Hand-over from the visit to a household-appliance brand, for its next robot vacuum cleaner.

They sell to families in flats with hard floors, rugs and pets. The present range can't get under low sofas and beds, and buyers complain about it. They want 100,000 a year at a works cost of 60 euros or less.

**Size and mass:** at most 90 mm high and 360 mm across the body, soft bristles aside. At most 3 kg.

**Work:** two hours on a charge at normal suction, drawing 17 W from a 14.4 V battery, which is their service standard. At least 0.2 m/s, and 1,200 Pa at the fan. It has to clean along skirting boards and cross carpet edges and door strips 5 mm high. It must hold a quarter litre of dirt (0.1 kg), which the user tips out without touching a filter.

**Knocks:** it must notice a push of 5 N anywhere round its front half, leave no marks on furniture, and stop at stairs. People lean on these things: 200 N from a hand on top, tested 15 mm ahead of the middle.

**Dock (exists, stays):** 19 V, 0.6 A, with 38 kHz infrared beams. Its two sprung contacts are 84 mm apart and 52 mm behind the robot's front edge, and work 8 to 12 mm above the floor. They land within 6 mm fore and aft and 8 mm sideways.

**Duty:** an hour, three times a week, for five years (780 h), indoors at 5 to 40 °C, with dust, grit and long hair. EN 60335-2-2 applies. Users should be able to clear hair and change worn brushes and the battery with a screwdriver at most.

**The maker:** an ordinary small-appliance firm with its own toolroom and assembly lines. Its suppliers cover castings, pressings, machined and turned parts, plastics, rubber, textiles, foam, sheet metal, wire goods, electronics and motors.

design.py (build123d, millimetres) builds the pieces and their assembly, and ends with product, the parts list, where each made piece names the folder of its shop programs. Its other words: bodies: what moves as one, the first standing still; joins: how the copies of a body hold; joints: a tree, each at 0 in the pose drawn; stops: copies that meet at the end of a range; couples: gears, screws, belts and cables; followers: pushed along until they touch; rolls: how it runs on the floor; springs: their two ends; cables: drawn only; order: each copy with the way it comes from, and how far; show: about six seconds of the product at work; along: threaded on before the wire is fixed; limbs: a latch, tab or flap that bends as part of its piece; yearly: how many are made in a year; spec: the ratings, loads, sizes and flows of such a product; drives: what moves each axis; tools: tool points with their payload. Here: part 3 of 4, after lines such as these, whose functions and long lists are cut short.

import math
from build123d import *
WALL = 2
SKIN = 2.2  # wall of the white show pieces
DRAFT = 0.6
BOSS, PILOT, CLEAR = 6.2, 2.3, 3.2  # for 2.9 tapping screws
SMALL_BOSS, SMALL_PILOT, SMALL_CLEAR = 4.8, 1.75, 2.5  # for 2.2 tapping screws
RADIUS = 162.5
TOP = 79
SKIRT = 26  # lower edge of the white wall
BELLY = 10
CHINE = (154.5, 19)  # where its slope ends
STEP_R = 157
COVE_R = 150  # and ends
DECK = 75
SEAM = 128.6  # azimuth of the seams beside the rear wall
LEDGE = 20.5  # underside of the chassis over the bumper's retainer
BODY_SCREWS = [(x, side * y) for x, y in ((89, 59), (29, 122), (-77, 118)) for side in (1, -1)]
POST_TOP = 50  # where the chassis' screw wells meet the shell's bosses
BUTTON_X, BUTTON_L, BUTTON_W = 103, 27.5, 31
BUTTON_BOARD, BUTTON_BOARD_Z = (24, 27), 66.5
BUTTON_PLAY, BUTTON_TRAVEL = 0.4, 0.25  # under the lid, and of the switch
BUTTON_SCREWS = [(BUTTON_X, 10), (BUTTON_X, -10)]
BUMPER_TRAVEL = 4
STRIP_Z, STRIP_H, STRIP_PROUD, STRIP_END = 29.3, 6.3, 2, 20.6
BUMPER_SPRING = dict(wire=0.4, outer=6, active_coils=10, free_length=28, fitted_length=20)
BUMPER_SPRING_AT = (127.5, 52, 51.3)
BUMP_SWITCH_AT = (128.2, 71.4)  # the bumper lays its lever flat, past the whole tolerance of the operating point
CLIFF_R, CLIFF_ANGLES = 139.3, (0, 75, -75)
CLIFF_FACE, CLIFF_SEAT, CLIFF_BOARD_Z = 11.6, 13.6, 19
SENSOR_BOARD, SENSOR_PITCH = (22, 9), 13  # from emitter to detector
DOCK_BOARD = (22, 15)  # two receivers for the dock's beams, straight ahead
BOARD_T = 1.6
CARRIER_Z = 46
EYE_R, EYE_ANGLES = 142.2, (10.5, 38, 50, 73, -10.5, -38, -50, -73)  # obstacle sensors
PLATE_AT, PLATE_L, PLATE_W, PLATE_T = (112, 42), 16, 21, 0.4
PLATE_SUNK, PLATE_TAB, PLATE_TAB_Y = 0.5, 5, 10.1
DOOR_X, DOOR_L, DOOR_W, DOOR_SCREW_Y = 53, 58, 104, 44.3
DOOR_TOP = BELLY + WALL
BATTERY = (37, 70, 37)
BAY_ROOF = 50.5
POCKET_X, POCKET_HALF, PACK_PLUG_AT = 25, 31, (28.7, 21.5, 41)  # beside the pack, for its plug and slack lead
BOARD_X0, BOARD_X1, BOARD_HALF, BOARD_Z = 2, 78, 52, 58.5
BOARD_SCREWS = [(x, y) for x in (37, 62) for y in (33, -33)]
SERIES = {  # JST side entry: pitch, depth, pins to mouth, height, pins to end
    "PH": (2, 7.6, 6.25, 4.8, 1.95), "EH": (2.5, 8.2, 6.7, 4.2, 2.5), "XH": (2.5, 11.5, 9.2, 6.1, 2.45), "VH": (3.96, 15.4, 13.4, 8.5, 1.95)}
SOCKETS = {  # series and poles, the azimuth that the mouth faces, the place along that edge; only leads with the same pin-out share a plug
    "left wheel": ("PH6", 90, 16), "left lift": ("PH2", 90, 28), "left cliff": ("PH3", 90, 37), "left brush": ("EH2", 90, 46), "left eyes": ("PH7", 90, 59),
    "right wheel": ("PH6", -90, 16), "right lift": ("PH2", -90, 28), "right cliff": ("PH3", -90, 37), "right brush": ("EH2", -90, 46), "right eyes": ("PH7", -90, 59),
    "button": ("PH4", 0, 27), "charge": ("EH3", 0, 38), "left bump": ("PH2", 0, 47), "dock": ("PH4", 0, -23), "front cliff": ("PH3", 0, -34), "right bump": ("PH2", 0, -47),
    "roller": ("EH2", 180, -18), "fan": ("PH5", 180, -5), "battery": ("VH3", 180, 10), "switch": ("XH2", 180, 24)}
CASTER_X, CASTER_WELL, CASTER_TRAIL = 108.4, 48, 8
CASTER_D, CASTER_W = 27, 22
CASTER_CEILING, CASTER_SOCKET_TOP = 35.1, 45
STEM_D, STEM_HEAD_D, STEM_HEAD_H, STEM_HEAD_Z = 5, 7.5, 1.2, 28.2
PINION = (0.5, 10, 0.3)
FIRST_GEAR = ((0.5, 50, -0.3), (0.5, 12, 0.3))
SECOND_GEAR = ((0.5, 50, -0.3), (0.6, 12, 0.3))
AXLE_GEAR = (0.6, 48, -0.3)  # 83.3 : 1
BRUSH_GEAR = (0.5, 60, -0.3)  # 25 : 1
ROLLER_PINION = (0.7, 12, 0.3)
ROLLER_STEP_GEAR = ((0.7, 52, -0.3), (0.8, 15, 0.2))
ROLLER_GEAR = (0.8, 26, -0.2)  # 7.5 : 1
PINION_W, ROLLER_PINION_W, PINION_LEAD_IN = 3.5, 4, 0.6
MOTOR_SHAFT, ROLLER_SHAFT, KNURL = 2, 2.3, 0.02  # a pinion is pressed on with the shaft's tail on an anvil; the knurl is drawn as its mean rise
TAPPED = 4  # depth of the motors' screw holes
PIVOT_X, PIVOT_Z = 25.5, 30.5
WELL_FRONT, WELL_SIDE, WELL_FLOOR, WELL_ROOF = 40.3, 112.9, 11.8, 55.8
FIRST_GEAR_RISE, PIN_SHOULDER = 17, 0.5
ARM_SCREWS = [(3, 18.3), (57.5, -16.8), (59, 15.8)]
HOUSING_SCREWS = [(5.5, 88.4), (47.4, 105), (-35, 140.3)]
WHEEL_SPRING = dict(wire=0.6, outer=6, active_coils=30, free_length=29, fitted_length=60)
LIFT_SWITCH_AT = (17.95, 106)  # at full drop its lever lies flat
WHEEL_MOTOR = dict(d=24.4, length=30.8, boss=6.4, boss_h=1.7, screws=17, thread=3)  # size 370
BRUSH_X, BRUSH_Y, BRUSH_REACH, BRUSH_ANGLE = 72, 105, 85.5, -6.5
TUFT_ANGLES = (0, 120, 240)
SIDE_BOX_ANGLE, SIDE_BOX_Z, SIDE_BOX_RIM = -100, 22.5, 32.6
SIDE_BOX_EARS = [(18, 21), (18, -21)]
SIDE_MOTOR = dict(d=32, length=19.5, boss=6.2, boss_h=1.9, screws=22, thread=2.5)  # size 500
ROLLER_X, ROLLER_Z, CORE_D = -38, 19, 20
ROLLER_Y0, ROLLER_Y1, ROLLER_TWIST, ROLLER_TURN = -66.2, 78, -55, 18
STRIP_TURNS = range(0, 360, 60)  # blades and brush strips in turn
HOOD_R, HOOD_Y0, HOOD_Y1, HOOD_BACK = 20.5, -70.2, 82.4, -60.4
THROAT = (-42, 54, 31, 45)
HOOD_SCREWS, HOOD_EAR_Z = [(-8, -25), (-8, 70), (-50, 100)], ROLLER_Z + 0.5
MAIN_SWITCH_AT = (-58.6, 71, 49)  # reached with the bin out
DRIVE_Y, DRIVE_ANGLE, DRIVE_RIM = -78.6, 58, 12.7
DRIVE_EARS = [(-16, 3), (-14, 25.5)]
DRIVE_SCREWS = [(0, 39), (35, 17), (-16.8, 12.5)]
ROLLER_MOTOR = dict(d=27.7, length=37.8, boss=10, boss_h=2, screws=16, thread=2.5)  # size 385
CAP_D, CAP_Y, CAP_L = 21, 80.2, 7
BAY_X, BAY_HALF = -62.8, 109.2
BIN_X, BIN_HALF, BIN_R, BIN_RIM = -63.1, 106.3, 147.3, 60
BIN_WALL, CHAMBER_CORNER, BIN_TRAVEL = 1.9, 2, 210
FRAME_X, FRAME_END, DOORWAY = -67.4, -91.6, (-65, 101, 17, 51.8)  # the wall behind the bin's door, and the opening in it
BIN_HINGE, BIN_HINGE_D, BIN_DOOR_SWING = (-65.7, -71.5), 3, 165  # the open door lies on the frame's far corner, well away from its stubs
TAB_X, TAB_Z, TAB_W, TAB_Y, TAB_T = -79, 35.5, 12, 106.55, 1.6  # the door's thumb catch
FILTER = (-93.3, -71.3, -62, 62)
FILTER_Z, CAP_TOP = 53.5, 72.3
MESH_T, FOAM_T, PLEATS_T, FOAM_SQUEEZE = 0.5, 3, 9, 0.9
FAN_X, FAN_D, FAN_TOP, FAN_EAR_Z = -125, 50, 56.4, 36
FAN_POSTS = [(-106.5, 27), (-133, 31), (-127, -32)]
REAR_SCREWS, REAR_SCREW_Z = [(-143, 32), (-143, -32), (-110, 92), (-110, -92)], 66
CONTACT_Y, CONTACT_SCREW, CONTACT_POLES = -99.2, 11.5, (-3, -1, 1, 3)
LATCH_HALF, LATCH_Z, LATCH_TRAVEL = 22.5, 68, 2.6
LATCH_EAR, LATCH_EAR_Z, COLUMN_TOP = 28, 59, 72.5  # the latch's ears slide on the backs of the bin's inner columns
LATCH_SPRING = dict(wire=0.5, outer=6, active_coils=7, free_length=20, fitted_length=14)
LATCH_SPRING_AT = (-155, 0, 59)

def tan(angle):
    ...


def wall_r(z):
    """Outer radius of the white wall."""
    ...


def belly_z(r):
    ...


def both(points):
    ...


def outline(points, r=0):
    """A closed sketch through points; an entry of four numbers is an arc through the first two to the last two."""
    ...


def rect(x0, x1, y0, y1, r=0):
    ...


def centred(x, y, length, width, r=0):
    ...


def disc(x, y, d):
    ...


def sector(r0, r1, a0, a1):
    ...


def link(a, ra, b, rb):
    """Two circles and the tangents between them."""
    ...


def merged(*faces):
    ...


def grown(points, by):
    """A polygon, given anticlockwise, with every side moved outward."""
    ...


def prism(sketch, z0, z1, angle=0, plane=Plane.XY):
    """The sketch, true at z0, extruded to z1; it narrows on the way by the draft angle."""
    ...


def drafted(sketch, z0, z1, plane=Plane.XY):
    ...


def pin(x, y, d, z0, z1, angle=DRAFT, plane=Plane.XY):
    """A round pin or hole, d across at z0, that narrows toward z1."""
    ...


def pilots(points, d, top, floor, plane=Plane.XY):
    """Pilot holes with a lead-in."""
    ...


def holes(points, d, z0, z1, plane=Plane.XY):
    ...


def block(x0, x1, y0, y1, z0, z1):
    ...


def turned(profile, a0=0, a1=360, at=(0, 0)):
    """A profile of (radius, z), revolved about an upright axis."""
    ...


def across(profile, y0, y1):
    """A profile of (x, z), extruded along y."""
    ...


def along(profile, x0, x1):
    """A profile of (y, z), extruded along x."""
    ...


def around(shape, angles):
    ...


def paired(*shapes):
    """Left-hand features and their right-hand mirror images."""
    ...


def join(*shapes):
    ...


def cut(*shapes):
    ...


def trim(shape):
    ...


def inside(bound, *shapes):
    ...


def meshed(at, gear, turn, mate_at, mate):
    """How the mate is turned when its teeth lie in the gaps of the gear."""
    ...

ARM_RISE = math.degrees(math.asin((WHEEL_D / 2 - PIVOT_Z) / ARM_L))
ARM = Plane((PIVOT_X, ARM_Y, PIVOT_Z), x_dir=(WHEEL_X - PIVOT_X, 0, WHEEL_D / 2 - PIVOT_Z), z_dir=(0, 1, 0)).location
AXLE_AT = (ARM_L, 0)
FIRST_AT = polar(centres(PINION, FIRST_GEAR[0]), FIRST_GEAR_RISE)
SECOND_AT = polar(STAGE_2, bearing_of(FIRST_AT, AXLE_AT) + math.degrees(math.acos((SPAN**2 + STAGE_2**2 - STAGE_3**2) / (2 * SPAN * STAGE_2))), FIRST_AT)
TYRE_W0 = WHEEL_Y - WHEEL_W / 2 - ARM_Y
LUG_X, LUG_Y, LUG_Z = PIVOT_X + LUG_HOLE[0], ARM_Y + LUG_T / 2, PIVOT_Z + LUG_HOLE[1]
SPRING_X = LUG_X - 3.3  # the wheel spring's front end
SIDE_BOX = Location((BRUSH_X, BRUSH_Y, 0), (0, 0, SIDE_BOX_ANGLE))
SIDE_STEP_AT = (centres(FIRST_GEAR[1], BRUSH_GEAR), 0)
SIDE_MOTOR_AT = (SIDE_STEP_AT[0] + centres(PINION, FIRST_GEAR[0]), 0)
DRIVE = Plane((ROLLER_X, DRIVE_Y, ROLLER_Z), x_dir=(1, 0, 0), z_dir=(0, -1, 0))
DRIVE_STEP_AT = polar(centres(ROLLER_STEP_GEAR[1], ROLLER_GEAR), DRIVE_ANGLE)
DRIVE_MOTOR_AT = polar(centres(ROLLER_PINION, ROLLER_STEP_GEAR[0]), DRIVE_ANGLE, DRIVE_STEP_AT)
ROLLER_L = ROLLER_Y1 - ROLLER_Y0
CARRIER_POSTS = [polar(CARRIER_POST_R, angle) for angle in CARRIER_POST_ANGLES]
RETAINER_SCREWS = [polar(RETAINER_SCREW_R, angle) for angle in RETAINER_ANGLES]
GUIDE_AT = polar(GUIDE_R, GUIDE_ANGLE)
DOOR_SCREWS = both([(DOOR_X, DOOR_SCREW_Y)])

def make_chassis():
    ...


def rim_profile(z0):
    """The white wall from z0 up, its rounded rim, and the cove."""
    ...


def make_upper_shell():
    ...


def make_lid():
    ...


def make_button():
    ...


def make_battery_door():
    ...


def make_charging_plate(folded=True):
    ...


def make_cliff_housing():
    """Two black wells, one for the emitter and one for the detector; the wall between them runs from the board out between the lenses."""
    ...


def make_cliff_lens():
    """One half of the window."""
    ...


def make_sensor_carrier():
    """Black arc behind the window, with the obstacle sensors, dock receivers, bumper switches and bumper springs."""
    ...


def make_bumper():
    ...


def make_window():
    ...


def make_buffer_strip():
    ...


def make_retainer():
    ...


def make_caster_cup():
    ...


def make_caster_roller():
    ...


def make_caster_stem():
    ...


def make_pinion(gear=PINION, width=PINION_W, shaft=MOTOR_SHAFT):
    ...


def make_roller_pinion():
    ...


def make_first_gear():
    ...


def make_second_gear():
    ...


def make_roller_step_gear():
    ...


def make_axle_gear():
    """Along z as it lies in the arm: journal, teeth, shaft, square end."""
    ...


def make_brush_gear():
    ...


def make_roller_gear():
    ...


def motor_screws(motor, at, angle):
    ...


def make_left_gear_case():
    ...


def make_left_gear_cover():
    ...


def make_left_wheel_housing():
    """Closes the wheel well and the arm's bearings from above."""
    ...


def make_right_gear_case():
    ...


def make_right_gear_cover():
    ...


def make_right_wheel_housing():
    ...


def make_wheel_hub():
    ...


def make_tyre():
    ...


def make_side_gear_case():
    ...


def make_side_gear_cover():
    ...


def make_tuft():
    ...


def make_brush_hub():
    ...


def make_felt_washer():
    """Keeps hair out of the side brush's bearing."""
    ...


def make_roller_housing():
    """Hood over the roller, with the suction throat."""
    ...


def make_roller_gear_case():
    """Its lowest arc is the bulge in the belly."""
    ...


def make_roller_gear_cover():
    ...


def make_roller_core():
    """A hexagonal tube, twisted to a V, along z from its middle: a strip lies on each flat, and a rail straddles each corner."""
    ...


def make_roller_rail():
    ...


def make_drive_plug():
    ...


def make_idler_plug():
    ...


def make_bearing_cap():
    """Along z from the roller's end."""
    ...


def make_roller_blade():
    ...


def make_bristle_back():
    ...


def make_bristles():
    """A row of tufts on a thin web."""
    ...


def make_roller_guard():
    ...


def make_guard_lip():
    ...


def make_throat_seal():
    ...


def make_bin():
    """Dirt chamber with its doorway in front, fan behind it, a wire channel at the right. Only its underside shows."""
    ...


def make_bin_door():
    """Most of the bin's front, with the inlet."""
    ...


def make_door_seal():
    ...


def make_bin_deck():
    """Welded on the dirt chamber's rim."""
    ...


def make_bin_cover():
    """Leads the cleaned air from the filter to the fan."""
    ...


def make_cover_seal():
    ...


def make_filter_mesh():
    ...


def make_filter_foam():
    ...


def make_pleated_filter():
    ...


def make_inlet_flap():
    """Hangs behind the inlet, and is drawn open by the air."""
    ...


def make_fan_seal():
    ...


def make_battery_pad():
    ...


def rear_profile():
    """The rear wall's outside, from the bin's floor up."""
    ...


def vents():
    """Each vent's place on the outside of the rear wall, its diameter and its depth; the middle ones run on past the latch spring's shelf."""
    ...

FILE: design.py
def make_rear_wall(vented=True):
    r = BIN_R + 0.1
    x, _, z = LATCH_SPRING_AT
    inner = [(COVE_R, 74), (wall_r(73.75) - SKIN, 73.75), (wall_r(28.2) - SKIN, 28.2), (STEP_R - 1.5, 28), (CHINE[0] - 1.5, CHINE[1] + 1.6), (r, belly_z(r) + 2.1)]
    with BuildPart() as wall:
        add(turned(rear_profile() + inner, SEAM + 0.1, 359.9 - SEAM))
        join(inside(turned([(0, SKIRT), (RADIUS - 1, SKIRT), (wall_r(TOP) - 1, TOP), (0, TOP)]),  # screw bosses and the latch spring's shelf
                    [pin(y, REAR_SCREW_Z, BOSS - 0.4, face, -165, -DRAFT, Plane.YZ) for face, y in REAR_SCREWS], prism(rect(-6.6, 6.6, z - 1.8, z), x + 4.5, -165, -DRAFT, Plane.YZ),
                    paired(prism(rect(3.2, 6.6, z - 1, z + 2.2), x + 4.5, -165, -DRAFT, Plane.YZ))))
        cut(*[pilots([(y, REAR_SCREW_Z)], PILOT, face, 2.5 - math.sqrt(wall_r(REAR_SCREW_Z) ** 2 - (abs(y) + 1.5) ** 2), Plane.YZ) for face, y in REAR_SCREWS])
        cut(prism(rect(-LATCH_HALF - 0.2, LATCH_HALF + 0.2, LATCH_Z - LATCH_TRAVEL, TOP + 2), -163, -140, -DRAFT, Plane.YZ))
        if vented:
            cut([pin(py, level, d, px - 1.5, px + depth, 0, Plane.YZ) for px, py, level, d, depth in vents()])
    return wall.part


def make_latch():
    """The release key in the rear rim."""
    tongue, hook, back = DECK - WALL - 0.3, -145, REAR_SCREWS[0][0] - 0.05
    x, _, z = LATCH_SPRING_AT
    seat = z + LATCH_SPRING["fitted_length"]
    plan = lambda inset: outline(grown([(-170, -LATCH_HALF), (-143.3, -LATCH_HALF), (-143.3, -17), (-141.3, -15), (-141.3, 15), (-143.3, 17), (-143.3, LATCH_HALF), (-170, LATCH_HALF)], -inset))
    ear = rect(back - 2.2, back, LATCH_HALF - 4, LATCH_EAR)
    with BuildPart() as latch:
        add(turned([(135, LATCH_Z), *rim_profile(LATCH_Z), (COVE_R + 0.05, tongue), (135, tongue)], 165, 195))
        trim(drafted(plan(0), LATCH_Z, TOP + 1))
        seat_ribs = inside(latch.part, *[prism(centred(x, 0, *size), seat, TOP) for size in ((6.4, 1.4), (1.4, 6.4))], pin(x, 0, 3.4, seat, TOP, 0))
        cut(turned([(135, LATCH_Z), (wall_r(LATCH_Z) - 1.8, LATCH_Z), (wall_r(75) - 1.8, 75.6), (COVE_R + 1.8, seat + 0.3), (COVE_R + 1.7, tongue - 1.6), (135, tongue - 1.6)], 165, 195) & drafted(plan(1.6), LATCH_Z, TOP))
        join(across([(hook, tongue - 0.5), (hook, DECK), (hook + 0.8, DECK), (-141.5, tongue), (-141.5, tongue - 0.5)], -8, 8),
             paired(drafted(sector(155.6, 158.6, 170.3, 172.3), LATCH_Z, 73.75), drafted(ear, LATCH_Z, tongue), drafted(ear, LATCH_Z, LATCH_EAR_Z)), seat_ribs, pin(x, 0, 3.4, seat, seat - 7))
    return latch.part


# ---------------------------------------------------------------- boards
def board(sketch, screw_holes=()):
    with BuildPart() as bare:
        add(prism(sketch, 0, BOARD_T))
        if screw_holes:
            cut(holes(screw_holes, 2.7, 0, BOARD_T))
    return bare.part


def make_main_board():
    (x, y), _ = socket_at("battery")
    with BuildPart() as bare:
        add(board(rect(BOARD_X0, BOARD_X1, -BOARD_HALF, BOARD_HALF, 2), BOARD_SCREWS))
        cut(holes([(x, y + k * SERIES["VH"][0]) for k in (-1, 0, 1)], 1.7, 0, BOARD_T))
    return bare.part


def make_button_board():
    with BuildPart() as bare:
        add(board(centred(0, 0, *BUTTON_BOARD, 2), [(0, y) for _, y in BUTTON_SCREWS]))
        cut(holes([(x, y) for x in (-3.25, 3.25) for y in (-2.25, 2.25)], 1.1, 0, BOARD_T))
    return bare.part


def make_dock_board():
    return board(centred(0, 0, *DOCK_BOARD))


def make_sensor_board():
    return board(centred(0, 0, *SENSOR_BOARD))


# ---------------------------------------------------------------- bought parts
def make_spring(spring):
    with BuildPart() as coil:
        add(turned([(spring["outer"] / 2 - spring["wire"], 0), (spring["outer"] / 2, 0), (spring["outer"] / 2, spring["fitted_length"]), (spring["outer"] / 2 - spring["wire"], spring["fitted_length"])]))
    return coil.part


def make_wheel_spring():
    return make_spring(WHEEL_SPRING)


def make_bumper_spring():
    return make_spring(BUMPER_SPRING)


def make_latch_spring():
    return make_spring(LATCH_SPRING)


def make_screw(d, length, head_d, head_h, point):
    with BuildPart() as screw:
        add(turned([(0, -length), (0.1 * d if point > 1 else 0.38 * d, -length), (d / 2, point - length), (d / 2, 0), (head_d / 2, 0), (head_d / 2, 0.5 * head_h),
                    (0.44 * head_d, 0.8 * head_h, 0.32 * head_d, head_h), (0, head_h)]))
        cut(around(across([(-0.26 * head_d, head_h + 0.01), (0.26 * head_d, head_h + 0.01), (0.1 * head_d, 0.35 * head_h), (-0.1 * head_d, 0.35 * head_h)], -0.11 * d, 0.11 * d), (0, 90)))
    return screw.part


def make_dowel(d, length):
    with BuildPart() as dowel:
        add(turned([(0, 0), (0.4 * d, 0), (d / 2, 0.1 * d), (d / 2, length - 0.1 * d), (0.4 * d, length), (0, length)]))
    return dowel.part


def make_ring(bore, outside, width):
    with BuildPart() as ring:
        add(turned([(bore / 2, 0), (outside / 2, 0), (outside / 2, width), (bore / 2, width)]))
    return ring.part


def make_outer_ring(bore, outside, width):
    """Of a ball bearing, with its balls and shields."""
    with BuildPart() as ring:
        add(make_ring(bore, outside, width))
        chamfer(ring.edges().filter_by(GeomType.CIRCLE).sort_by(SortBy.RADIUS)[-2:], 0.3)
    return ring.part


def make_e_clip():
    with BuildPart() as clip:
        add(make_ring(4, 9, 0.7))
        cut(prism(outline([(0, -1.7), (5, -2.4), (5, 2.4), (0, 1.7)]), 0, 0.7))
    return clip.part


def make_motor(motor, shaft, encoder=False):
    """The can's front lies on z = 0, the shaft points to +z, the screws lie along x."""
    r, length = motor["d"] / 2, motor["length"]
    with BuildPart() as can:
        add(turned([(0, -length - 1.5), (3, -length - 1.5), (3, -length), (r - 0.5, -length), (r - 0.5, 3 - length), (r, 3 - length), (r, -0.9), (r - 0.26, -0.26, r - 0.9, 0),
                    (motor["boss"] / 2, 0), (motor["boss"] / 2, motor["boss_h"]), (0, motor["boss_h"])]))
        join([block(x - 0.2, x + 0.2, -1.2, 1.2, -length - 3, -length) for x in (-0.66 * r, 0.66 * r)])  # terminals
        if encoder:
            join(pin(0, 0, 2 * r - 0.6, -length - 1.6, -length - 2.8, 0), block(7.3, 10.3, -4.5, 4.5, -length - 7, -length - 2.8))  # Hall board and its socket
        cut(holes(motor_screws(motor, (0, 0), 0), motor["thread"], -TAPPED, 0), holes([(0, 0)], shaft + 0.04, -length - 3 if encoder else -6, 3))
    return can.part


def make_rotor(d, length, encoder=False):
    tail = -WHEEL_MOTOR["length"] - 6.5 if encoder else -5.9
    with BuildPart() as rotor:
        add(turned([(0, tail), (d / 2, tail), (d / 2, length - 2.9), ((d + KNURL) / 2, length - 2.8), ((d + KNURL) / 2, length - 0.2), (d / 2 - 0.2, length), (0, length)]))
        if encoder:
            add(pin(0, 0, 13, tail, tail + 3.4, 0))  # magnet disc
    return rotor.part


def make_fan():
    """Blower with its inlet on top and its outlet to the rear."""
    r, low = FAN_D / 2, FAN_EAR_Z + 3
    ears = [(x - FAN_X, y) for x, y in FAN_POSTS]
    with BuildPart() as fan:
        join(prism(merged(disc(0, 0, FAN_D), rect(-r - 2, 0, -3, r - 4)), low, FAN_TOP), pin(0, 0, 30, 21, low, 0), pin(0, 0, FAN_D - 2, FAN_EAR_Z - 1.5, low, 0),
             [prism(link(at, 6.3, (at[0] / 2, at[1] / 2), 6.3), FAN_EAR_Z - 1.5, FAN_EAR_Z) for at in ears])
        cut(prism(merged(disc(0, 0, FAN_D - 3), rect(-r - 3, 0, -1.5, r - 5.5)), low + 1.5, FAN_TOP - 3.5), holes([(0, 0)], 22, FAN_TOP - 4, FAN_TOP),
            holes([(0, 0)], 3.06, 25, low + 2), holes(ears, 8, FAN_EAR_Z - 2, FAN_EAR_Z + 1))
    return fan.part


def make_impeller():
    low, top = FAN_EAR_Z + 5, FAN_TOP - 4.2
    vane = outline([(9, 0), (16, 3, 19.5, 8), (18.8, 8.5), (15.5, 3.7, 9, 0.9)])
    with BuildPart() as impeller:
        add(turned([(0, 25.1), (1.5, 25.1), (1.5, low), (21.5, low), (21.5, low + 1), (5, low + 1), (2, low + 6), (0, low + 6)]))
        join(around(prism(vane, low + 1, top - 1), range(0, 360, 40)), turned([(11, top - 1), (21.5, top - 1), (21.5, top), (11, top)]))
    return impeller.part


def make_grommet():
    with BuildPart() as grommet:
        add(turned([(2.5, -3.3), (5.3, -3.3), (6, -2.4, 5.3, -1.5), (4, -1.5), (4, 0), (5.3, 0), (6, 0.9, 5.3, 1.8), (2.5, 1.8)]))
    return grommet.part


def make_battery():
    """Four 18650 cells and their protection board in a sleeve."""
    length, width, height = BATTERY
    with BuildPart() as pack:
        add(prism(rect(-length / 2, length / 2, 0, height, 8), -width / 2, width / 2, 0, Plane.XZ))
    return pack.part


def make_pack_connector():
    """Panel-lock housing with the pack's keyed plug in it; its flange seats on z = 0, the plug and its latch hang below."""
    with BuildPart() as connector:
        join(prism(centred(0, 0, 5.8, 10.6), -3.5, 7), prism(centred(0, 0, 5.8, 13.4), -1.2, 0), prism(centred(0, 0, 4, 8.6), -8, -3.5), block(2, 4.2, -1.8, 1.8, -7.5, -2.5),
             paired(along([(5.25, WALL + 0.05), (6, WALL + 0.05), (5.25, 6.5)], -1.5, 1.5)))
    return connector.part


def make_contact_block(sprung):
    """Four poles; the mating face lies on x = 0, the body toward +x."""
    with BuildPart() as connector:
        join(block(1.5 * sprung, 8, -4.5, 4.5, 0, 5), prism(link((7, 0), 3, (CONTACT_SCREW, 0), 3), 0, 1.6))
        if sprung:
            join(holes([(y, 2.5) for y in CONTACT_POLES], 1.2, 0, 2, Plane.YZ))
        cut(holes([(CONTACT_SCREW, 0)], SMALL_CLEAR, 0, 2))
    return connector.part


def make_socket(kind):
    """Side-entry socket with its keyed plug in it; the pins' row lies on x = 0, the mouth toward +x."""
    pitch, depth, mouth, height, end = SERIES[kind[:2]]
    half = pitch * (int(kind[2]) - 1) / 2 + end
    with BuildPart() as socket:
        join(block(mouth - depth, mouth, -half, half, 0, height), block(mouth, mouth + 2, 0.1 - half, half - 0.1, 0.4, height - 0.2))
        cut(block(mouth - 3.7, mouth + 2, -0.7, 0.7, height - 0.6, height))
    return socket.part


LEVER_HINGE, LEVER_LIFT, LEVER_RANGE, SWITCH_T = (-5.4, 5.3), 12.5, 12.5, 5.8  # microswitch 13 x 6


def make_microswitch():
    with BuildPart() as case:
        add(prism(rect(-6.4, 6.4, -1.5, 5), 0, SWITCH_T))
        chamfer(case.edges().filter_by(Axis.Z), 0.4)
        join([block(x - 0.25, x + 0.25, -5, -1.5, 2.3, 3.5) for x in (-5.08, 0, 5.08)])
        cut(holes([(-3.25, 0), (3.25, 0)], 2, 0, SWITCH_T), block(-2.75, -0.25, 2.2, 5, 2.05, 3.75), holes([LEVER_HINGE], 1.3, 1.2, 4.6))
    return case.part


def make_microswitch_lever():
    with BuildPart() as lever:
        with Locations(Location((*LEVER_HINGE, SWITCH_T / 2), (0, 0, LEVER_LIFT))):
            Cylinder(0.6, 3.2)
            with Locations((5.4, 0, 0)):
                Box(10.8, 0.3, 3.2)
        add(pin(-1.5, SWITCH_T / 2, 1.6, -4, -6.05, 0, Plane.XZ))  # plunger
    return lever.part


def make_main_switch():
    """Rocker switch 15 x 10.5; its rim seats on z = 0."""
    with BuildPart() as housing:
        join(prism(centred(0, 0, 15, 10.5, 1), 0, 1.5), prism(centred(0, 0, 13.2, 8.2), -10.5, 0), [block(x - 0.4, x + 0.4, -1.4, 1.4, -16.5, -10.5) for x in (0, 5)],
             around(across([(6.55, -0.8), (7.3, -2.4), (6.55, -6.8)], -1.9, 1.9), (0, 180)))
        cut(prism(centred(0, 0, 11.2, 6.8), -4, 2), pin(0, 0.75, 1.3, -3.85, 3.85, 0, Plane.XZ))
    return housing.part


def make_main_rocker():
    r, top = 5.45, 1.05
    with BuildPart() as rocker:
        add(across([(0, top), (r, top + r * tan(11)), (r, -2), (-r, -2), (-r, top + r * tan(11))], -3.25, 3.25))
        trim(pin(0, 0, 2 * r, -4, 4, 0, Plane.XZ))
        add(pin(0, 0, 1.2, -3.8, 3.8, 0, Plane.XZ))
    return rocker.part


def make_tact_switch():
    with BuildPart() as body:
        join(prism(centred(0, 0, 6, 6), 0, 3.5), [block(x - 0.3, x + 0.3, y - 0.35, y + 0.35, -3.5, 1.3) for x in (-3.25, 3.25) for y in (-2.25, 2.25)])
        cut(holes([(0, 0)], 3.7, 2.4, 4))
    return body.part


def make_tact_plunger():
    with BuildPart() as plunger:
        add(pin(0, 0, 3.5, 2.7, 4.3, 0))
    return plunger.part


# ---------------------------------------------------------------- where the copies stand
def at(x, y, z, turn=0):
    return Location((x, y, z), (0, 0, turn))


def facing(origin, z_dir, x_dir=(1, 0, 0)):
    return Plane(origin, x_dir=x_dir, z_dir=z_dir).location


def other(place):
    """The same place on the robot's right."""
    plane = Plane(place)
    return facing(*((v.X, -v.Y, v.Z) for v in (plane.origin, plane.z_dir, plane.x_dir)))


def sides(*places):
    """The left copies, then the right ones."""
    return [*places, *map(other, places)]


def spot(place, x=0, y=0, z=0):
    return [round(v, 3) for v in (place * Pos(x, y, z)).position]


FLIP = Rot(180, 0, 0)
HOME = Location()

AXLE_TURN = -ARM_RISE
SECOND_TURN = meshed(AXLE_AT, AXLE_GEAR, AXLE_TURN, SECOND_AT, SECOND_GEAR[1])
FIRST_TURN = meshed(SECOND_AT, SECOND_GEAR[0], SECOND_TURN, FIRST_AT, FIRST_GEAR[1])
AXLE = ARM * at(*AXLE_AT, 0, AXLE_TURN)
WHEEL_SECOND = ARM * at(*SECOND_AT, 5.1, SECOND_TURN)
WHEEL_FIRST = ARM * at(*FIRST_AT, 2.1, FIRST_TURN)
WHEEL_PINION = ARM * at(0, 0, 1.9, meshed(FIRST_AT, FIRST_GEAR[0], FIRST_TURN, (0, 0), PINION))
WHEEL_MOTOR_AT = ARM * at(0, 0, 0, FIRST_GEAR_RISE + 90)
WHEEL_SPRING_AT = facing((SPRING_X, LUG_Y, LUG_Z), (-1, 0, 0), (0, 1, 0))
LIFT_SWITCH = at(*LIFT_SWITCH_AT, WELL_ROOF, -90)
BUMP_SWITCH = facing((*BUMP_SWITCH_AT, CARRIER_Z + WALL + SWITCH_T), (0, 0, -1), (0, 1, 0))
SWITCHES = [place for left in (LIFT_SWITCH, BUMP_SWITCH) for place in (left, other(left) * Pos(0, 0, SWITCH_T) * FLIP)]

BRUSH = at(BRUSH_X, BRUSH_Y, 0, BRUSH_ANGLE)
SIDE_STEP_TURN = meshed((0, 0), BRUSH_GEAR, BRUSH_ANGLE - SIDE_BOX_ANGLE, SIDE_STEP_AT, FIRST_GEAR[1])
SIDE_STEP = SIDE_BOX * at(*SIDE_STEP_AT, 30.7, SIDE_STEP_TURN) * FLIP
SIDE_PINION = SIDE_BOX * at(*SIDE_MOTOR_AT, 28.1 + PINION_W, meshed(SIDE_STEP_AT, FIRST_GEAR[0], SIDE_STEP_TURN, SIDE_MOTOR_AT, PINION)) * FLIP
SIDE_MOTOR_PLACE = SIDE_BOX * at(*SIDE_MOTOR_AT, SIDE_BOX_RIM + WALL, 90) * FLIP

ROLLER = facing((ROLLER_X, ROLLER_Y0 + ROLLER_L / 2, ROLLER_Z), (0, -1, 0)) * Rot(0, 0, ROLLER_TURN)
DRIVE_STEP_TURN = meshed((0, 0), ROLLER_GEAR, ROLLER_TURN, DRIVE_STEP_AT, ROLLER_STEP_GEAR[1])
DRIVE_STEP = DRIVE.location * at(*DRIVE_STEP_AT, 11.8, DRIVE_STEP_TURN) * FLIP
DRIVE_PINION = DRIVE.location * at(*DRIVE_MOTOR_AT, 8, meshed(DRIVE_STEP_AT, ROLLER_STEP_GEAR[0], DRIVE_STEP_TURN, DRIVE_MOTOR_AT, ROLLER_PINION))
DRIVE_MOTOR = DRIVE.location * at(*DRIVE_MOTOR_AT, 0, DRIVE_ANGLE + 90)
on_roller = lambda y, turn=0: facing((ROLLER_X, y, ROLLER_Z), (0, 1, 0), (-1, 0, 0)) * Rot(0, 0, -turn)

CASTER_AXLE = facing((CASTER_X + CASTER_TRAIL, 0, CASTER_D / 2), (0, 1, 0))
CLIFFS = [Rot(0, 0, angle) * at(CLIFF_R, 0, CLIFF_FACE) for angle in CLIFF_ANGLES]
SENSOR_BOARDS = [place * at(0, 0, CLIFF_BOARD_Z + BOARD_T - CLIFF_FACE, 90) * FLIP for place in CLIFFS] + [
    Rot(0, 0, angle) * facing((EYE_R, 0, CARRIER_Z + WALL + SENSOR_BOARD[1] / 2), (1, 0, 0), (0, 1, 0)) for angle in EYE_ANGLES]
MAIN_SWITCH = facing(MAIN_SWITCH_AT, (-1, 0, 0), (0, 1, 0))
BAY_CONTACT, BIN_CONTACT = at(BIN_X, CONTACT_Y, SKIRT), at(BIN_X, CONTACT_Y, SKIRT, 180)
FILTER_AT = Pos((FILTER[0] + FILTER[1]) / 2, 0, FILTER_Z)
THROAT_Y = (THROAT[0] + THROAT[1]) / 2
FLAP = facing((BIN_X - SKIN, THROAT_Y, THROAT[3]), (-1, 0, 0), (0, -1, 0))
DOCK_BOARD_AT = facing((EYE_R, 0, CARRIER_Z + WALL + DOCK_BOARD[1] / 2), (1, 0, 0), (0, 1, 0))
TACT = at(BUTTON_X, 0, BUTTON_BOARD_Z + BOARD_T)


def socket_at(name):
    """The middle of a socket's row of pins on the main board, and the way that it faces."""
    kind, way, place = SOCKETS[name]
    mouth = SERIES[kind[:2]][2]
    return {90: (place, BOARD_HALF - mouth), -90: (place, mouth - BOARD_HALF), 0: (BOARD_X1 - mouth, place), 180: (BOARD_X0 + mouth, place)}[way], way


SOCKET_PLACES = {name: at(*socket_at(name)[0], BOARD_Z + BOARD_T, socket_at(name)[1]) for name in SOCKETS}
SOCKET_KINDS = sorted({kind for kind, _, _ in SOCKETS.values()})
sockets_of = lambda kind: [SOCKET_PLACES[name] for name in SOCKETS if SOCKETS[name][0] == kind]
down = lambda points, z, frame=HOME: [frame * at(x, y, z) for x, y in points]
up = lambda points, z, frame=HOME: [frame * at(x, y, z) * FLIP for x, y in points]


def handed(use, places):
    return {f"left {use}": places, f"right {use}": [other(place) for place in places]}


SCREWS = {
    "Screw 2.9x9.5": {
        "shell": up(BODY_SCREWS, POST_TOP - WALL), "door": up(DOOR_SCREWS, BELLY + 2.6), "carrier": down(CARRIER_POSTS, CARRIER_Z + WALL),
        "hood": down(HOOD_SCREWS, HOOD_EAR_Z + WALL), "drive": down(DRIVE_EARS, WALL, DRIVE.location),
        **handed("housing", down(HOUSING_SCREWS, PIVOT_Z + WALL)), **handed("wheel", [AXLE * at(0, 0, 31.8)]),
        **handed("side box", down(SIDE_BOX_EARS, SIDE_BOX_RIM + WALL, SIDE_BOX)), **handed("brush", up([(BRUSH_X, BRUSH_Y)], 11.7)),
        "fan": down(FAN_POSTS, FAN_EAR_Z + 2.1), "rear wall": [facing((x + 1.76, y, REAR_SCREW_Z), (1, 0, 0), (0, 1, 0)) for x, y in REAR_SCREWS]},
    "Screw 2.2x6.5": {
        "retainer": up(RETAINER_SCREWS, STRIP_Z - 1.3), "board": down(BOARD_SCREWS, BOARD_Z + BOARD_T), "button board": down(BUTTON_SCREWS, BUTTON_BOARD_Z + BOARD_T),
        **handed("arm", up(ARM_SCREWS, 7, ARM)), "drive cover": down(DRIVE_SCREWS, 12.4, DRIVE.location),
        "bay contact": [BAY_CONTACT * at(CONTACT_SCREW, 0, 1.6)], "bin contact": [BIN_CONTACT * at(CONTACT_SCREW, 0, 1.6)]},
    "Screw M3x5": handed("wheel motor", down(motor_screws(WHEEL_MOTOR, (0, 0), 0), 1.6, WHEEL_MOTOR_AT)),  # the motors' screws have a locking patch
    "Screw M2.5x5": {
        **handed("side motor", down(motor_screws(SIDE_MOTOR, (0, 0), 0), WALL, SIDE_MOTOR_PLACE)),
        "roller motor": down(motor_screws(ROLLER_MOTOR, (0, 0), 0), WALL, DRIVE_MOTOR)}}
screw_places = lambda piece: [place for places in SCREWS[piece].values() for place in places]


def screws(use):
    """The names of the screws with this use."""
    for piece, uses in SCREWS.items():
        listed = [name for name, places in uses.items() for _ in places]
        if use in uses:
            return [f"{piece}-{k + 1}" for k, name in enumerate(listed) if name == use]


def copies(piece, first, last):
    return [f"{piece}-{k}" for k in range(first, last + 1)]


if __name__ == "__main__":
    plate, cliff_housing, lens, sensor_board, tuft = make_charging_plate(), make_cliff_housing(), make_cliff_lens(), make_sensor_board(), make_tuft()
    pinion, first_gear, second_gear, axle_gear, brush_gear = make_pinion(), make_first_gear(), make_second_gear(), make_axle_gear(), make_brush_gear()
    hub, tyre, brush_hub, felt, side_case, side_cover = make_wheel_hub(), make_tyre(), make_brush_hub(), make_felt_washer(), make_side_gear_case(), make_side_gear_cover()
    wheel_motor, wheel_rotor, side_motor, side_rotor = make_motor(WHEEL_MOTOR, MOTOR_SHAFT, True), make_rotor(MOTOR_SHAFT, 5.5, True), make_motor(SIDE_MOTOR, MOTOR_SHAFT), make_rotor(MOTOR_SHAFT, 6.5)
    rail, blade, bristle_back, bristles, grommet, washer = make_roller_rail(), make_roller_blade(), make_bristle_back(), make_bristles(), make_grommet(), make_ring(3.2, 7, 0.5)
    microswitch, lever, wheel_spring, bumper_spring = make_microswitch(), make_microswitch_lever(), make_wheel_spring(), make_bumper_spring()
    long_pin, short_pin, socket = make_dowel(2, 14), make_dowel(2, 10), {kind: make_socket(kind) for kind in SOCKET_KINDS}
    screw, small_screw = make_screw(2.9, 9.5, 5.5, 2.4, 2.3), make_screw(2.2, 6.5, 4.2, 1.8, 1.75)
    motor_screw, small_motor_screw = make_screw(3, 5, 5.6, 2.4, 0.36), make_screw(2.5, 5, 5, 2.1, 0.3)
    assembly = Compound(children=[
        HOME * make_chassis(),  # Chassis-1
        HOME * make_upper_shell(),  # Upper shell-1
        HOME * make_lid(),  # Lid-1
        HOME * make_button(),  # Button-1
        HOME * make_battery_door(),  # Battery door-1
        at(DOOR_X, 0, DOOR_TOP) * make_battery(),  # Battery-1
        at(DOOR_X, 0, BAY_ROOF - 2) * make_battery_pad(),  # Battery pad-1
        at(*PACK_PLUG_AT) * make_pack_connector(),  # Pack connector-1
        *[at(x, y, BELLY + PLATE_SUNK - PLATE_T) * plate for x, y in both([PLATE_AT])],  # Charging plate
        *[place * cliff_housing for place in CLIFFS],  # Cliff housing
        *[place * Rot(0, 0, turn) * lens for place in CLIFFS for turn in (0, 180)],  # Cliff lens
        *[place * sensor_board for place in SENSOR_BOARDS],  # Sensor board
        DOCK_BOARD_AT * make_dock_board(),  # Dock board-1
        HOME * make_sensor_carrier(),  # Sensor carrier-1
        at(0, 0, BOARD_Z) * make_main_board(),  # Main board-1
        *[place * socket["PH2"] for place in sockets_of("PH2")],  # Socket PH2
        *[place * socket["PH3"] for place in sockets_of("PH3")],  # Socket PH3
        *[place * socket["PH4"] for place in sockets_of("PH4")],  # Socket PH4
        *[place * socket["PH5"] for place in sockets_of("PH5")],  # Socket PH5
        *[place * socket["PH6"] for place in sockets_of("PH6")],  # Socket PH6
        *[place * socket["PH7"] for place in sockets_of("PH7")],  # Socket PH7
        *[place * socket["EH2"] for place in sockets_of("EH2")],  # Socket EH2
        *[place * socket["EH3"] for place in sockets_of("EH3")],  # Socket EH3
        *[place * socket["VH3"] for place in sockets_of("VH3")],  # Socket VH3
        *[place * socket["XH2"] for place in sockets_of("XH2")],  # Socket XH2
        at(BUTTON_X, 0, BUTTON_BOARD_Z) * make_button_board(),  # Button board-1
        TACT * make_tact_switch(),  # Tact switch-1
        TACT * make_tact_plunger(),  # Tact plunger-1
        MAIN_SWITCH * make_main_switch(),  # Main switch-1
        MAIN_SWITCH * Pos(0, 0, 0.75) * Rot(0, 11, 0) * make_main_rocker(),  # Main rocker-1
        *[place * microswitch for place in SWITCHES],  # Microswitch
        *[place * lever for place in SWITCHES],  # Microswitch lever
        HOME * make_bumper(),  # Bumper-1
        HOME * make_window(),  # Window-1
        HOME * make_buffer_strip(),  # Buffer strip-1
        HOME * make_retainer(),  # Retainer-1
        *[place * bumper_spring for place in sides(facing(BUMPER_SPRING_AT, (1, 0, 0), (0, 1, 0)))],  # Bumper spring
        at(CASTER_X, 0, 0) * make_caster_cup(),  # Caster cup-1
        at(CASTER_X, 0, STEM_HEAD_Z) * make_caster_stem(),  # Caster stem-1
        at(CASTER_X, 0, CASTER_SOCKET_TOP + 0.2) * make_e_clip(),  # Stem clip-1
        CASTER_AXLE * make_caster_roller(),  # Caster roller-1
        CASTER_AXLE * Pos(0, 0, -15) * make_dowel(3, 30),  # Caster axle-1
        HOME * make_left_wheel_housing(),  # Left wheel housing-1
        HOME * make_right_wheel_housing(),  # Right wheel housing-1
        ARM * make_left_gear_case(),  # Left gear case-1
        other(ARM) * make_right_gear_case(),  # Right gear case-1
        ARM * make_left_gear_cover(),  # Left gear cover-1
        other(ARM) * make_right_gear_cover(),  # Right gear cover-1
        *[place * wheel_motor for place in sides(WHEEL_MOTOR_AT)],  # Wheel motor
        *[place * wheel_rotor for place in sides(WHEEL_MOTOR_AT)],  # Wheel rotor
        *[place * pinion for place in sides(WHEEL_PINION) + sides(SIDE_PINION)],  # Pinion
        *[place * first_gear for place in sides(WHEEL_FIRST) + sides(SIDE_STEP)],  # First gear
        *[place * second_gear for place in sides(WHEEL_SECOND)],  # Second gear
        *[place * long_pin for place in sides(ARM * at(*FIRST_AT, PIN_SHOULDER), ARM * at(*SECOND_AT, PIN_SHOULDER))],  # Wheel gear pin
        *[place * axle_gear for place in sides(AXLE)],  # Axle gear
        *[place * hub for place in sides(AXLE * Pos(0, 0, TYRE_W0))],  # Wheel hub

        *[place * tyre for place in sides(AXLE * Pos(0, 0, TYRE_W0))],  # Tyre
        *[place * wheel_spring for place in sides(WHEEL_SPRING_AT)],  # Wheel spring
        *[place * side_case for place in sides(SIDE_BOX)],  # Side gear case
        *[place * side_cover for place in sides(SIDE_BOX)],  # Side gear cover
        *[place * side_motor for place in sides(SIDE_MOTOR_PLACE)],  # Side motor
        *[place * side_rotor for place in sides(SIDE_MOTOR_PLACE)],  # Side rotor
        *[place * short_pin for place in sides(SIDE_BOX * at(*SIDE_STEP_AT, SIDE_BOX_Z + PIN_SHOULDER))],  # Side gear pin
        *[place * brush_gear for place in sides(BRUSH)],  # Brush gear
        *[place * felt for place in sides(BRUSH * Pos(0, 0, 18.5))],  # Felt washer
        *[place * brush_hub for place in sides(BRUSH)],  # Brush hub
        *[place * Rot(0, 0, turn) * tuft for place in sides(BRUSH) for turn in TUFT_ANGLES],  # Tuft
        HOME * make_roller_housing(),  # Roller housing-1
        DRIVE.location * make_roller_gear_case(),  # Roller gear case-1
        DRIVE.location * make_roller_gear_cover(),  # Roller gear cover-1
        DRIVE_MOTOR * make_motor(ROLLER_MOTOR, ROLLER_SHAFT),  # Roller motor-1
        DRIVE_MOTOR * make_rotor(ROLLER_SHAFT, 12),  # Roller rotor-1
        DRIVE_PINION * make_roller_pinion(),  # Roller pinion-1
        DRIVE_STEP * make_roller_step_gear(),  # Roller step gear-1
        DRIVE.location * at(*DRIVE_STEP_AT, -0.7) * make_dowel(3, 14),  # Roller gear pin-1
        DRIVE.location * Rot(0, 0, ROLLER_TURN) * make_roller_gear(),  # Roller gear-1
        DRIVE.location * Pos(0, 0, -6) * make_outer_ring(11, 16, 5),  # Drive bearing outer-1
        DRIVE.location * Pos(0, 0, -6) * make_ring(8, 10.6, 5),  # Drive bearing inner-1
        ROLLER * make_roller_core(),  # Roller core-1
        on_roller(ROLLER_Y0, ROLLER_TURN) * make_drive_plug(),  # Drive plug-1
        on_roller(ROLLER_Y1, ROLLER_TURN) * FLIP * make_idler_plug(),  # Idler plug-1
        on_roller(ROLLER_Y1 - 5) * make_dowel(3, 12),  # Idler pin-1
        on_roller(CAP_Y + 0.4) * make_outer_ring(4.6, 7, 3),  # Idler bearing outer-1
        on_roller(CAP_Y + 0.4) * make_ring(3, 4.3, 3),  # Idler bearing inner-1
        on_roller(CAP_Y) * make_bearing_cap(),  # Bearing cap-1
        *[ROLLER * Rot(0, 0, turn + 30) * rail for turn in STRIP_TURNS],  # Roller rail
        *[ROLLER * Rot(0, 0, turn) * blade for turn in STRIP_TURNS[::2]],  # Roller blade
        *[ROLLER * Rot(0, 0, turn) * bristle_back for turn in STRIP_TURNS[1::2]],  # Bristle back
        *[ROLLER * Rot(0, 0, turn) * bristles for turn in STRIP_TURNS[1::2]],  # Bristles
        HOME * make_roller_guard(),  # Roller guard-1
        HOME * make_guard_lip(),  # Guard lip-1
        facing((HOOD_BACK, THROAT_Y, (THROAT[2] + THROAT[3]) / 2), (-1, 0, 0), (0, 1, 0)) * make_throat_seal(),  # Throat seal-1
        BAY_CONTACT * make_contact_block(True),  # Spring contacts-1
        HOME * make_bin(),  # Bin-1
        HOME * make_bin_door(),  # Bin door-1
        facing((FRAME_X, 0, 0), (1, 0, 0), (0, 1, 0)) * make_door_seal(),  # Door seal-1
        HOME * make_bin_deck(),  # Bin deck-1
        HOME * make_bin_cover(),  # Bin cover-1
        at(0, 0, BIN_RIM + SKIN) * make_cover_seal(),  # Cover seal-1
        HOME * make_rear_wall(),  # Rear wall-1
        HOME * make_latch(),  # Latch-1
        at(*LATCH_SPRING_AT) * make_latch_spring(),  # Latch spring-1
        FLAP * make_inlet_flap(),  # Inlet flap-1
        FILTER_AT * make_filter_mesh(),  # Filter mesh-1
        FILTER_AT * Pos(0, 0, MESH_T) * make_filter_foam(),  # Filter foam-1
        FILTER_AT * Pos(0, 0, MESH_T + FOAM_T - FOAM_SQUEEZE) * make_pleated_filter(),  # Pleated filter-1
        at(FAN_X, 0, 0) * make_fan(),  # Fan-1
        at(FAN_X, 0, 0) * make_impeller(),  # Impeller-1
        at(FAN_X, 0, FAN_TOP) * make_fan_seal(),  # Fan seal-1
        *[at(x, y, FAN_EAR_Z) * grommet for x, y in FAN_POSTS],  # Grommet
        *[at(x, y, FAN_EAR_Z + 1.6) * washer for x, y in FAN_POSTS],  # Washer
        BIN_CONTACT * make_contact_block(False),  # Contact pads-1
        *[place * screw for place in screw_places("Screw 2.9x9.5")],  # Screw 2.9x9.5
        *[place * small_screw for place in screw_places("Screw 2.2x6.5")],  # Screw 2.2x6.5
        *[place * motor_screw for place in screw_places("Screw M3x5")],  # Screw M3x5
        *[place * small_motor_screw for place in screw_places("Screw M2.5x5")],  # Screw M2.5x5
    ])


# ---------------------------------------------------------------- the product
WHITE, GREY, BLACK, SMOKE = "#f2f2f2 plastic", "#b9bac4 plastic", "black plastic", "#38383a plastic"
UP, DOWN, FRONT, REAR, LEFT, RIGHT = [0, 0, 1], [0, 0, -1], [1, 0, 0], [-1, 0, 0], [0, 1, 0], [0, -1, 0]
SIDES = (("left", 1, 1), ("right", 2, -1))  # name, number of the copy, sign of y

MADE = {
    ("ABS", WHITE): ["Upper shell", "Lid", "Retainer", "Rear wall", "Latch", "Roller core", "Roller rail", "Drive plug", "Idler plug"],
    ("PC-ABS", WHITE): ["Bumper"],
    ("PC", WHITE): ["Button"],
    ("ABS", GREY): ["Roller housing", "Roller gear case", "Roller gear cover", "Roller guard", "Bearing cap"],
    ("ABS V0", GREY): ["Chassis", "Battery door"],
    ("ABS", BLACK): ["Sensor carrier", "Cliff housing", "Left wheel housing", "Right wheel housing"],
    ("PC-ABS", BLACK): ["Left gear case", "Right gear case", "Left gear cover", "Right gear cover"],
    ("PC", SMOKE): ["Bin", "Bin door", "Bin deck", "Bin cover"],
    ("PC", "#0c0a09 plastic"): ["Window"],
    ("PC", "#6e6c6a plastic"): ["Cliff lens"],
    ("acetal (POM)", GREY): ["Caster cup", "Brush hub", "Side gear case", "Side gear cover"],
    ("acetal (POM)", BLACK): ["Caster roller", "Wheel hub"],
    ("acetal (POM)", "#efeee6 plastic"): ["First gear", "Axle gear", "Roller step gear"],
    ("PA6", "#e6dfc4 plastic"): ["Second gear", "Brush gear", "Roller gear"],
    ("TPU", "black rubber"): ["Tyre"],
    ("rubber EPDM", "#a6a7b1 rubber"): ["Buffer strip"],
    ("rubber NBR", "#1c2388 rubber"): ["Roller blade"],
    ("rubber NBR", "black rubber"): ["Guard lip", "Inlet flap"],
    ("foam", "dark grey foam"): ["Throat seal", "Door seal", "Cover seal", "Fan seal", "Filter foam", "Battery pad"],
    ("felt", "grey felt"): ["Felt washer"],
    ("fabric", "white fabric"): ["Filter mesh"],
    ("brass C260", "nickel"): ["Charging plate"],
    ("brass C360", "brass"): ["Pinion", "Roller pinion"],
    ("cold-heading steel C10C", "zinc steel"): ["Caster stem"],
    ("spring steel", "steel"): ["Wheel spring", "Bumper spring", "Latch spring"],
    ("FR4", "green"): ["Main board", "Button board", "Sensor board", "Dock board"]}


def bought(name, material, finish, grams, **more):
    return {"bought": name, "material": material, "finish": finish, "grams": grams, **more}


def motor_unit(name, rating, motor, grams, rotor_grams):
    tapped = [{"male": False, "d": motor["thread"], "pitch": {2.5: 0.45, 3: 0.5}[motor["thread"]], "from": [x, 0, 0], "to": [x, 0, -TAPPED]} for x in (-motor["screws"] / 2, motor["screws"] / 2)]
    return {f"{name} motor": bought(rating, "steel", "zinc steel", grams, threads=tapped), f"{name} rotor": bought(rating, "steel", "steel", rotor_grams)}


BLOWER, STRIP = "brushless DC motor 14.4 V 14 W, 20000 rpm, 1500 Pa, with fan wheel, scroll, ball bearings and four-wire driver", "nylon strip brush, its tufts fused to a dovetail back, formed to a V"
ROCKER, TACTILE = "miniature rocker switch KCD11, 1-pole, 3 A", "tactile switch 6 x 6 x 4.3, through-hole, 1.6 N"
MICRO = "lever microswitch, D2F pattern, 3 A"
PIECES = {name: {"folder": name.lower().replace(" ", "_"), "material": material, "finish": finish} for (material, finish), names in MADE.items() for name in names} | {
    **motor_unit("Wheel", "brushed DC motor 370, 12 V 1.6 W, 6500 rpm, stall 0.016 N m 1.2 A, with Hall encoder", WHEEL_MOTOR, 52, 4),
    **motor_unit("Side", "brushed DC motor 500, 12 V 1 W, 5150 rpm, stall 0.012 N m 0.58 A", SIDE_MOTOR, 36.7, 0.3),
    **motor_unit("Roller", "brushed DC motor RS-385, 12 V 7 W, 9500 rpm, stall 0.05 N m 4.3 A", ROLLER_MOTOR, 75.2, 0.5),
    "Fan": bought(BLOWER, "pbt", BLACK, 78), "Impeller": bought(BLOWER, "pbt", "#d8d8d0 plastic", 12),
    "Battery": bought("lithium-ion battery pack 4S1P 18650, 14.4 V 3200 mAh, 8 A peak, with protection board and thermistor", "plastic", "#2456b0 plastic", 207),
    "Main switch": bought(ROCKER, "pa66", BLACK, 1.4), "Main rocker": bought(ROCKER, "pa66", BLACK, 0.5),
    "Tact switch": bought(TACTILE, "pa66", BLACK, 0.25), "Tact plunger": bought(TACTILE, "pa66", BLACK, 0.03),
    "Microswitch": bought(MICRO, "pbt", BLACK, 0.5), "Microswitch lever": bought(MICRO, "stainless steel 301", "stainless steel", 0.1),
    "Spring contacts": bought("spring-loaded pogo connector, 4-pole, 2 mm, 2 A, 2.5 mm stroke", "pbt", BLACK, 0.9),
    "Pack connector": bought("Micro-Fit 3.0 3-pole panel-mount connector with keyed plug, 7 A", "pa66", BLACK, 1.4),
    "Contact pads": bought("pogo pad connector, 4-pole, 2 mm, 2 A", "pbt", BLACK, 0.8),
    **{f"Socket {kind}": bought(f"JST {kind[:2]} {kind[2]}-pole side-entry connector with keyed plug, {amps} A", "pa66", "#f0ecdc plastic", grams * int(kind[2]))
       for series, amps, grams in (("PH", 2, 0.15), ("EH", 3, 0.2), ("XH", 3, 0.3), ("VH", 10, 0.9)) for kind in SOCKET_KINDS if kind[:2] == series},
    "Tuft": bought("tuft of nylon bristles 0.2 mm, fused at its root", "nylon", "#e4e4e4 plastic", 0.4, flexible=True),
    "Bristle back": bought(STRIP, "nylon", "#d9dade plastic", 2.6), "Bristles": bought(STRIP, "nylon", "#1d1c1b plastic", 1.2, flexible=True),
    "Pleated filter": bought("pleated filter element 124 x 22 x 9, class E10", "paper", "white", 7),
    "Grommet": bought("rubber grommet for an 8 mm hole, 8 x 5, 1.5 mm panel", "rubber", "black rubber", 0.5, flexible=True),
    **{f"{use} bearing {ring}": {"bought": f"BEARING {size}"} for use, size in (("Drive", 688), ("Idler", 683)) for ring in ("outer", "inner")},
    "Wheel gear pin": {"bought": "ISO2338 2x14"}, "Side gear pin": {"bought": "ISO2338 2x10"}, "Roller gear pin": {"bought": "ISO2338 3x14"},
    "Idler pin": {"bought": "ISO2338 3x12"}, "Caster axle": {"bought": "ISO2338 3x30"}, "Stem clip": {"bought": "DIN6799 4"}, "Washer": {"bought": "ISO7089 M3"},
    "Screw 2.9x9.5": {"bought": "TAPPING 2.9x9.5"}, "Screw 2.2x6.5": {"bought": "TAPPING 2.2x6.5"},
    "Screw M3x5": {"bought": "ISO7045 M3x5"}, "Screw M2.5x5": {"bought": "ISO7045 M2.5x5"}}
PIECES["Charging plate"]["set"] = True
PIECES["Inlet flap"]["flexible"] = True

SOCKET_COPIES = [name for kind in SOCKET_KINDS for name in copies(f"Socket {kind}", 1, len(sockets_of(kind)))]
BODIES = {
    "frame": ["Chassis-1"],
    "bumper": ["Bumper-1", "Window-1", "Buffer strip-1", "Retainer-1", *screws("retainer")],
    "caster": ["Caster cup-1", "Caster stem-1", "Stem clip-1", "Caster axle-1"], "caster roller": ["Caster roller-1"],
    "roller": ["Roller gear-1", "Drive bearing inner-1", "Roller core-1", "Drive plug-1", "Idler plug-1", "Idler pin-1", "Idler bearing inner-1",
               *copies("Roller rail", 1, 6), *copies("Roller blade", 1, 3), *copies("Bristle back", 1, 3), *copies("Bristles", 1, 3)],
    "roller step gear": ["Roller step gear-1"], "roller rotor": ["Roller rotor-1", "Roller pinion-1"],
    "bin": ["Bin-1", "Bin deck-1", "Bin cover-1", "Cover seal-1", "Rear wall-1", "Latch spring-1", "Door seal-1", "Filter mesh-1", "Filter foam-1", "Pleated filter-1", "Fan-1", "Fan seal-1", "Contact pads-1",
            *copies("Grommet", 1, 3), *copies("Washer", 1, 3), *screws("fan"), *screws("rear wall"), *screws("bin contact")],
    "bin door": ["Bin door-1", "Inlet flap-1"], "fan": ["Impeller-1"], "latch": ["Latch-1"], "button": ["Button-1"], "tact plunger": ["Tact plunger-1"], "main rocker": ["Main rocker-1"]}
JOINS = [
    ["Lid-1", "Upper shell-1", "snap"], ["Window-1", "Bumper-1", "glue"], ["Buffer strip-1", "Bumper-1", "glue"], ["Battery pad-1", "Chassis-1", "glue"],
    ["Pack connector-1", "Chassis-1", "snap"],
    *[[plate, "Chassis-1", "stake"] for plate in copies("Charging plate", 1, 2)],
    *[pair for k in (1, 2, 3) for pair in ([f"Cliff housing-{k}", "Chassis-1", "glue"], [f"Sensor board-{k}", f"Cliff housing-{k}", "glue"])],
    *[[f"Cliff lens-{k + 1}", f"Cliff housing-{k // 2 + 1}", "glue"] for k in range(6)],
    *[[socket, "Main board-1", "solder"] for socket in SOCKET_COPIES], ["Tact switch-1", "Button board-1", "solder"], ["Main switch-1", "Roller housing-1", "snap"],
    ["Caster stem-1", "Caster cup-1", "press"], ["Caster axle-1", "Caster cup-1", "snap"], ["Stem clip-1", "Caster stem-1", "snap"],
    ["Roller pinion-1", "Roller rotor-1", "press"], ["Roller gear pin-1", "Roller gear case-1", "press"], ["Drive bearing outer-1", "Roller gear case-1", "press"],
    ["Drive bearing inner-1", "Roller gear-1", "press"], ["Drive plug-1", "Roller core-1", "glue"], ["Idler plug-1", "Roller core-1", "glue"], ["Idler pin-1", "Idler plug-1", "press"],
    ["Idler bearing inner-1", "Idler pin-1", "press"], ["Idler bearing outer-1", "Bearing cap-1", "press"],
    *[[name, "Roller core-1", "glue"] for name in copies("Roller rail", 1, 6)], *[[f"Bristles-{k}", f"Bristle back-{k}", "weld"] for k in (1, 2, 3)],
    ["Roller guard-1", "Chassis-1", "snap"], ["Guard lip-1", "Roller guard-1", "glue"], ["Throat seal-1", "Roller housing-1", "glue"],
    ["Bin deck-1", "Bin-1", "weld"], ["Door seal-1", "Bin-1", "glue"],
    ["Bin cover-1", "Bin-1", "snap"], ["Cover seal-1", "Bin deck-1", "glue"], ["Inlet flap-1", "Bin door-1", "glue"], ["Fan seal-1", "Fan-1", "glue"]]


def hinge(name, on, place, axis, **more):
    return {"name": name, "type": "hinge", "on": on, "moves": name, "at": place, "axis": axis, **more}


def slide(name, on, place, axis, travel, **more):
    return {"name": name, "type": "slide", "on": on, "moves": name, "at": place, "axis": axis, "range": [0, travel], **more}


def train(*stages):
    """Couples from the output back to the motor. A stage: joint, the copy, the gear that meshes toward the output, the gear that meshes toward the motor."""
    return [{"follows": b[0], "drive": a[0], "ratio": -a[3][1] / b[2][1], "between": [b[1], a[1]]} for a, b in zip(stages, stages[1:])]


def put(names, way=None, travel=None, **more):
    return {"put": names if isinstance(names, list) else [names], **({"from": way, "travel": travel} if way else {}), **more}


def group(name, *steps):
    return {"group": name, "steps": list(steps)}


BIN_OUT, TAB_LIFT = {"latch": LATCH_TRAVEL, "bin": BIN_TRAVEL}, 4.5
LIMBS = [{"name": "door catch", "of": "Bin door-1", "box": [[TAB_X - 9, BIN_HALF, TAB_Z - TAB_W], [BIN_X - SKIN - 0.1, BAY_HALF + 1, TAB_Z + TAB_W]],
          "at": [BIN_X - SKIN, TAB_Y + TAB_T / 2, TAB_Z], "axis": DOWN, "range": [0, TAB_LIFT], "after": BIN_OUT}]
JOINTS = [
    slide("bumper", "frame", [*GUIDE_AT, LEDGE], REAR, BUMPER_TRAVEL),  # a glancing knock also rocks it about the other pin, and trips one switch
    hinge("caster", "frame", [CASTER_X, 0, CASTER_CEILING], UP), hinge("caster roller", "caster", spot(CASTER_AXLE), LEFT),
    hinge("roller", "frame", spot(ROLLER), LEFT), hinge("roller step gear", "frame", spot(DRIVE_STEP), LEFT), hinge("roller rotor", "frame", spot(DRIVE_MOTOR), LEFT),
    slide("bin", "frame", [BIN_X, 0, SKIRT], REAR, BIN_TRAVEL, comes_out=True, after={"latch": LATCH_TRAVEL}),
    hinge("bin door", "bin", [*BIN_HINGE, TAB_Z], DOWN, range=[0, BIN_DOOR_SWING], holds_by=["Bin door-1", "Bin-1"], after=BIN_OUT | {"door catch": TAB_LIFT}),
    slide("latch", "bin", list(LATCH_SPRING_AT), DOWN, LATCH_TRAVEL), hinge("fan", "bin", [FAN_X, 0, FAN_EAR_Z], UP),
    slide("button", "frame", [BUTTON_X, 0, DECK], DOWN, BUTTON_TRAVEL, range=[-BUTTON_PLAY, BUTTON_TRAVEL]), slide("tact plunger", "frame", spot(TACT, z=3), DOWN, BUTTON_TRAVEL),
    hinge("main rocker", "frame", spot(MAIN_SWITCH, z=0.75), UP, range=[0, 22], holds_by=["Main switch-1", "Main rocker-1"])]
COUPLES = train(("roller", "Roller gear-1", None, ROLLER_GEAR), ("roller step gear", "Roller step gear-1", *ROLLER_STEP_GEAR[::-1]), ("roller rotor", "Roller pinion-1", ROLLER_PINION, None))
FOLLOWERS = [{"joint": "tact plunger", "between": ["Tact plunger-1", "Button-1"], "toward": -1}]
STOPS = [{"joint": "bumper", "at": end, "between": ["Retainer-1", "Chassis-1"]} for end in (0, BUMPER_TRAVEL)] + [
    {"joint": "latch", "at": end, "between": ["Latch-1", "Rear wall-1"]} for end in (0, LATCH_TRAVEL)] + [
    {"joint": "bin", "at": 0, "between": ["Bin-1", "Chassis-1"]}, {"joint": "bin door", "at": BIN_DOOR_SWING, "between": ["Bin door-1", "Bin-1"]}]
SPRINGS = [{"copy": "Latch spring-1", "from": ["bin", list(LATCH_SPRING_AT)], "to": ["latch", spot(at(*LATCH_SPRING_AT), z=LATCH_SPRING["fitted_length"])]}]
DRIVES = [{"joint": "roller", "by": ["Roller motor-1", "Roller rotor-1"], "rated": 0.05, "peak": 0.14, "speed": 6600},
          {"joint": "fan", "by": ["Fan-1", "Impeller-1"], "rated": 0.005, "peak": 0.008, "speed": 120000}]
WHEEL_STEPS, SIDE_BOX_STEPS, BRUSH_STEPS, BUMP_STEPS = [], [], [], []
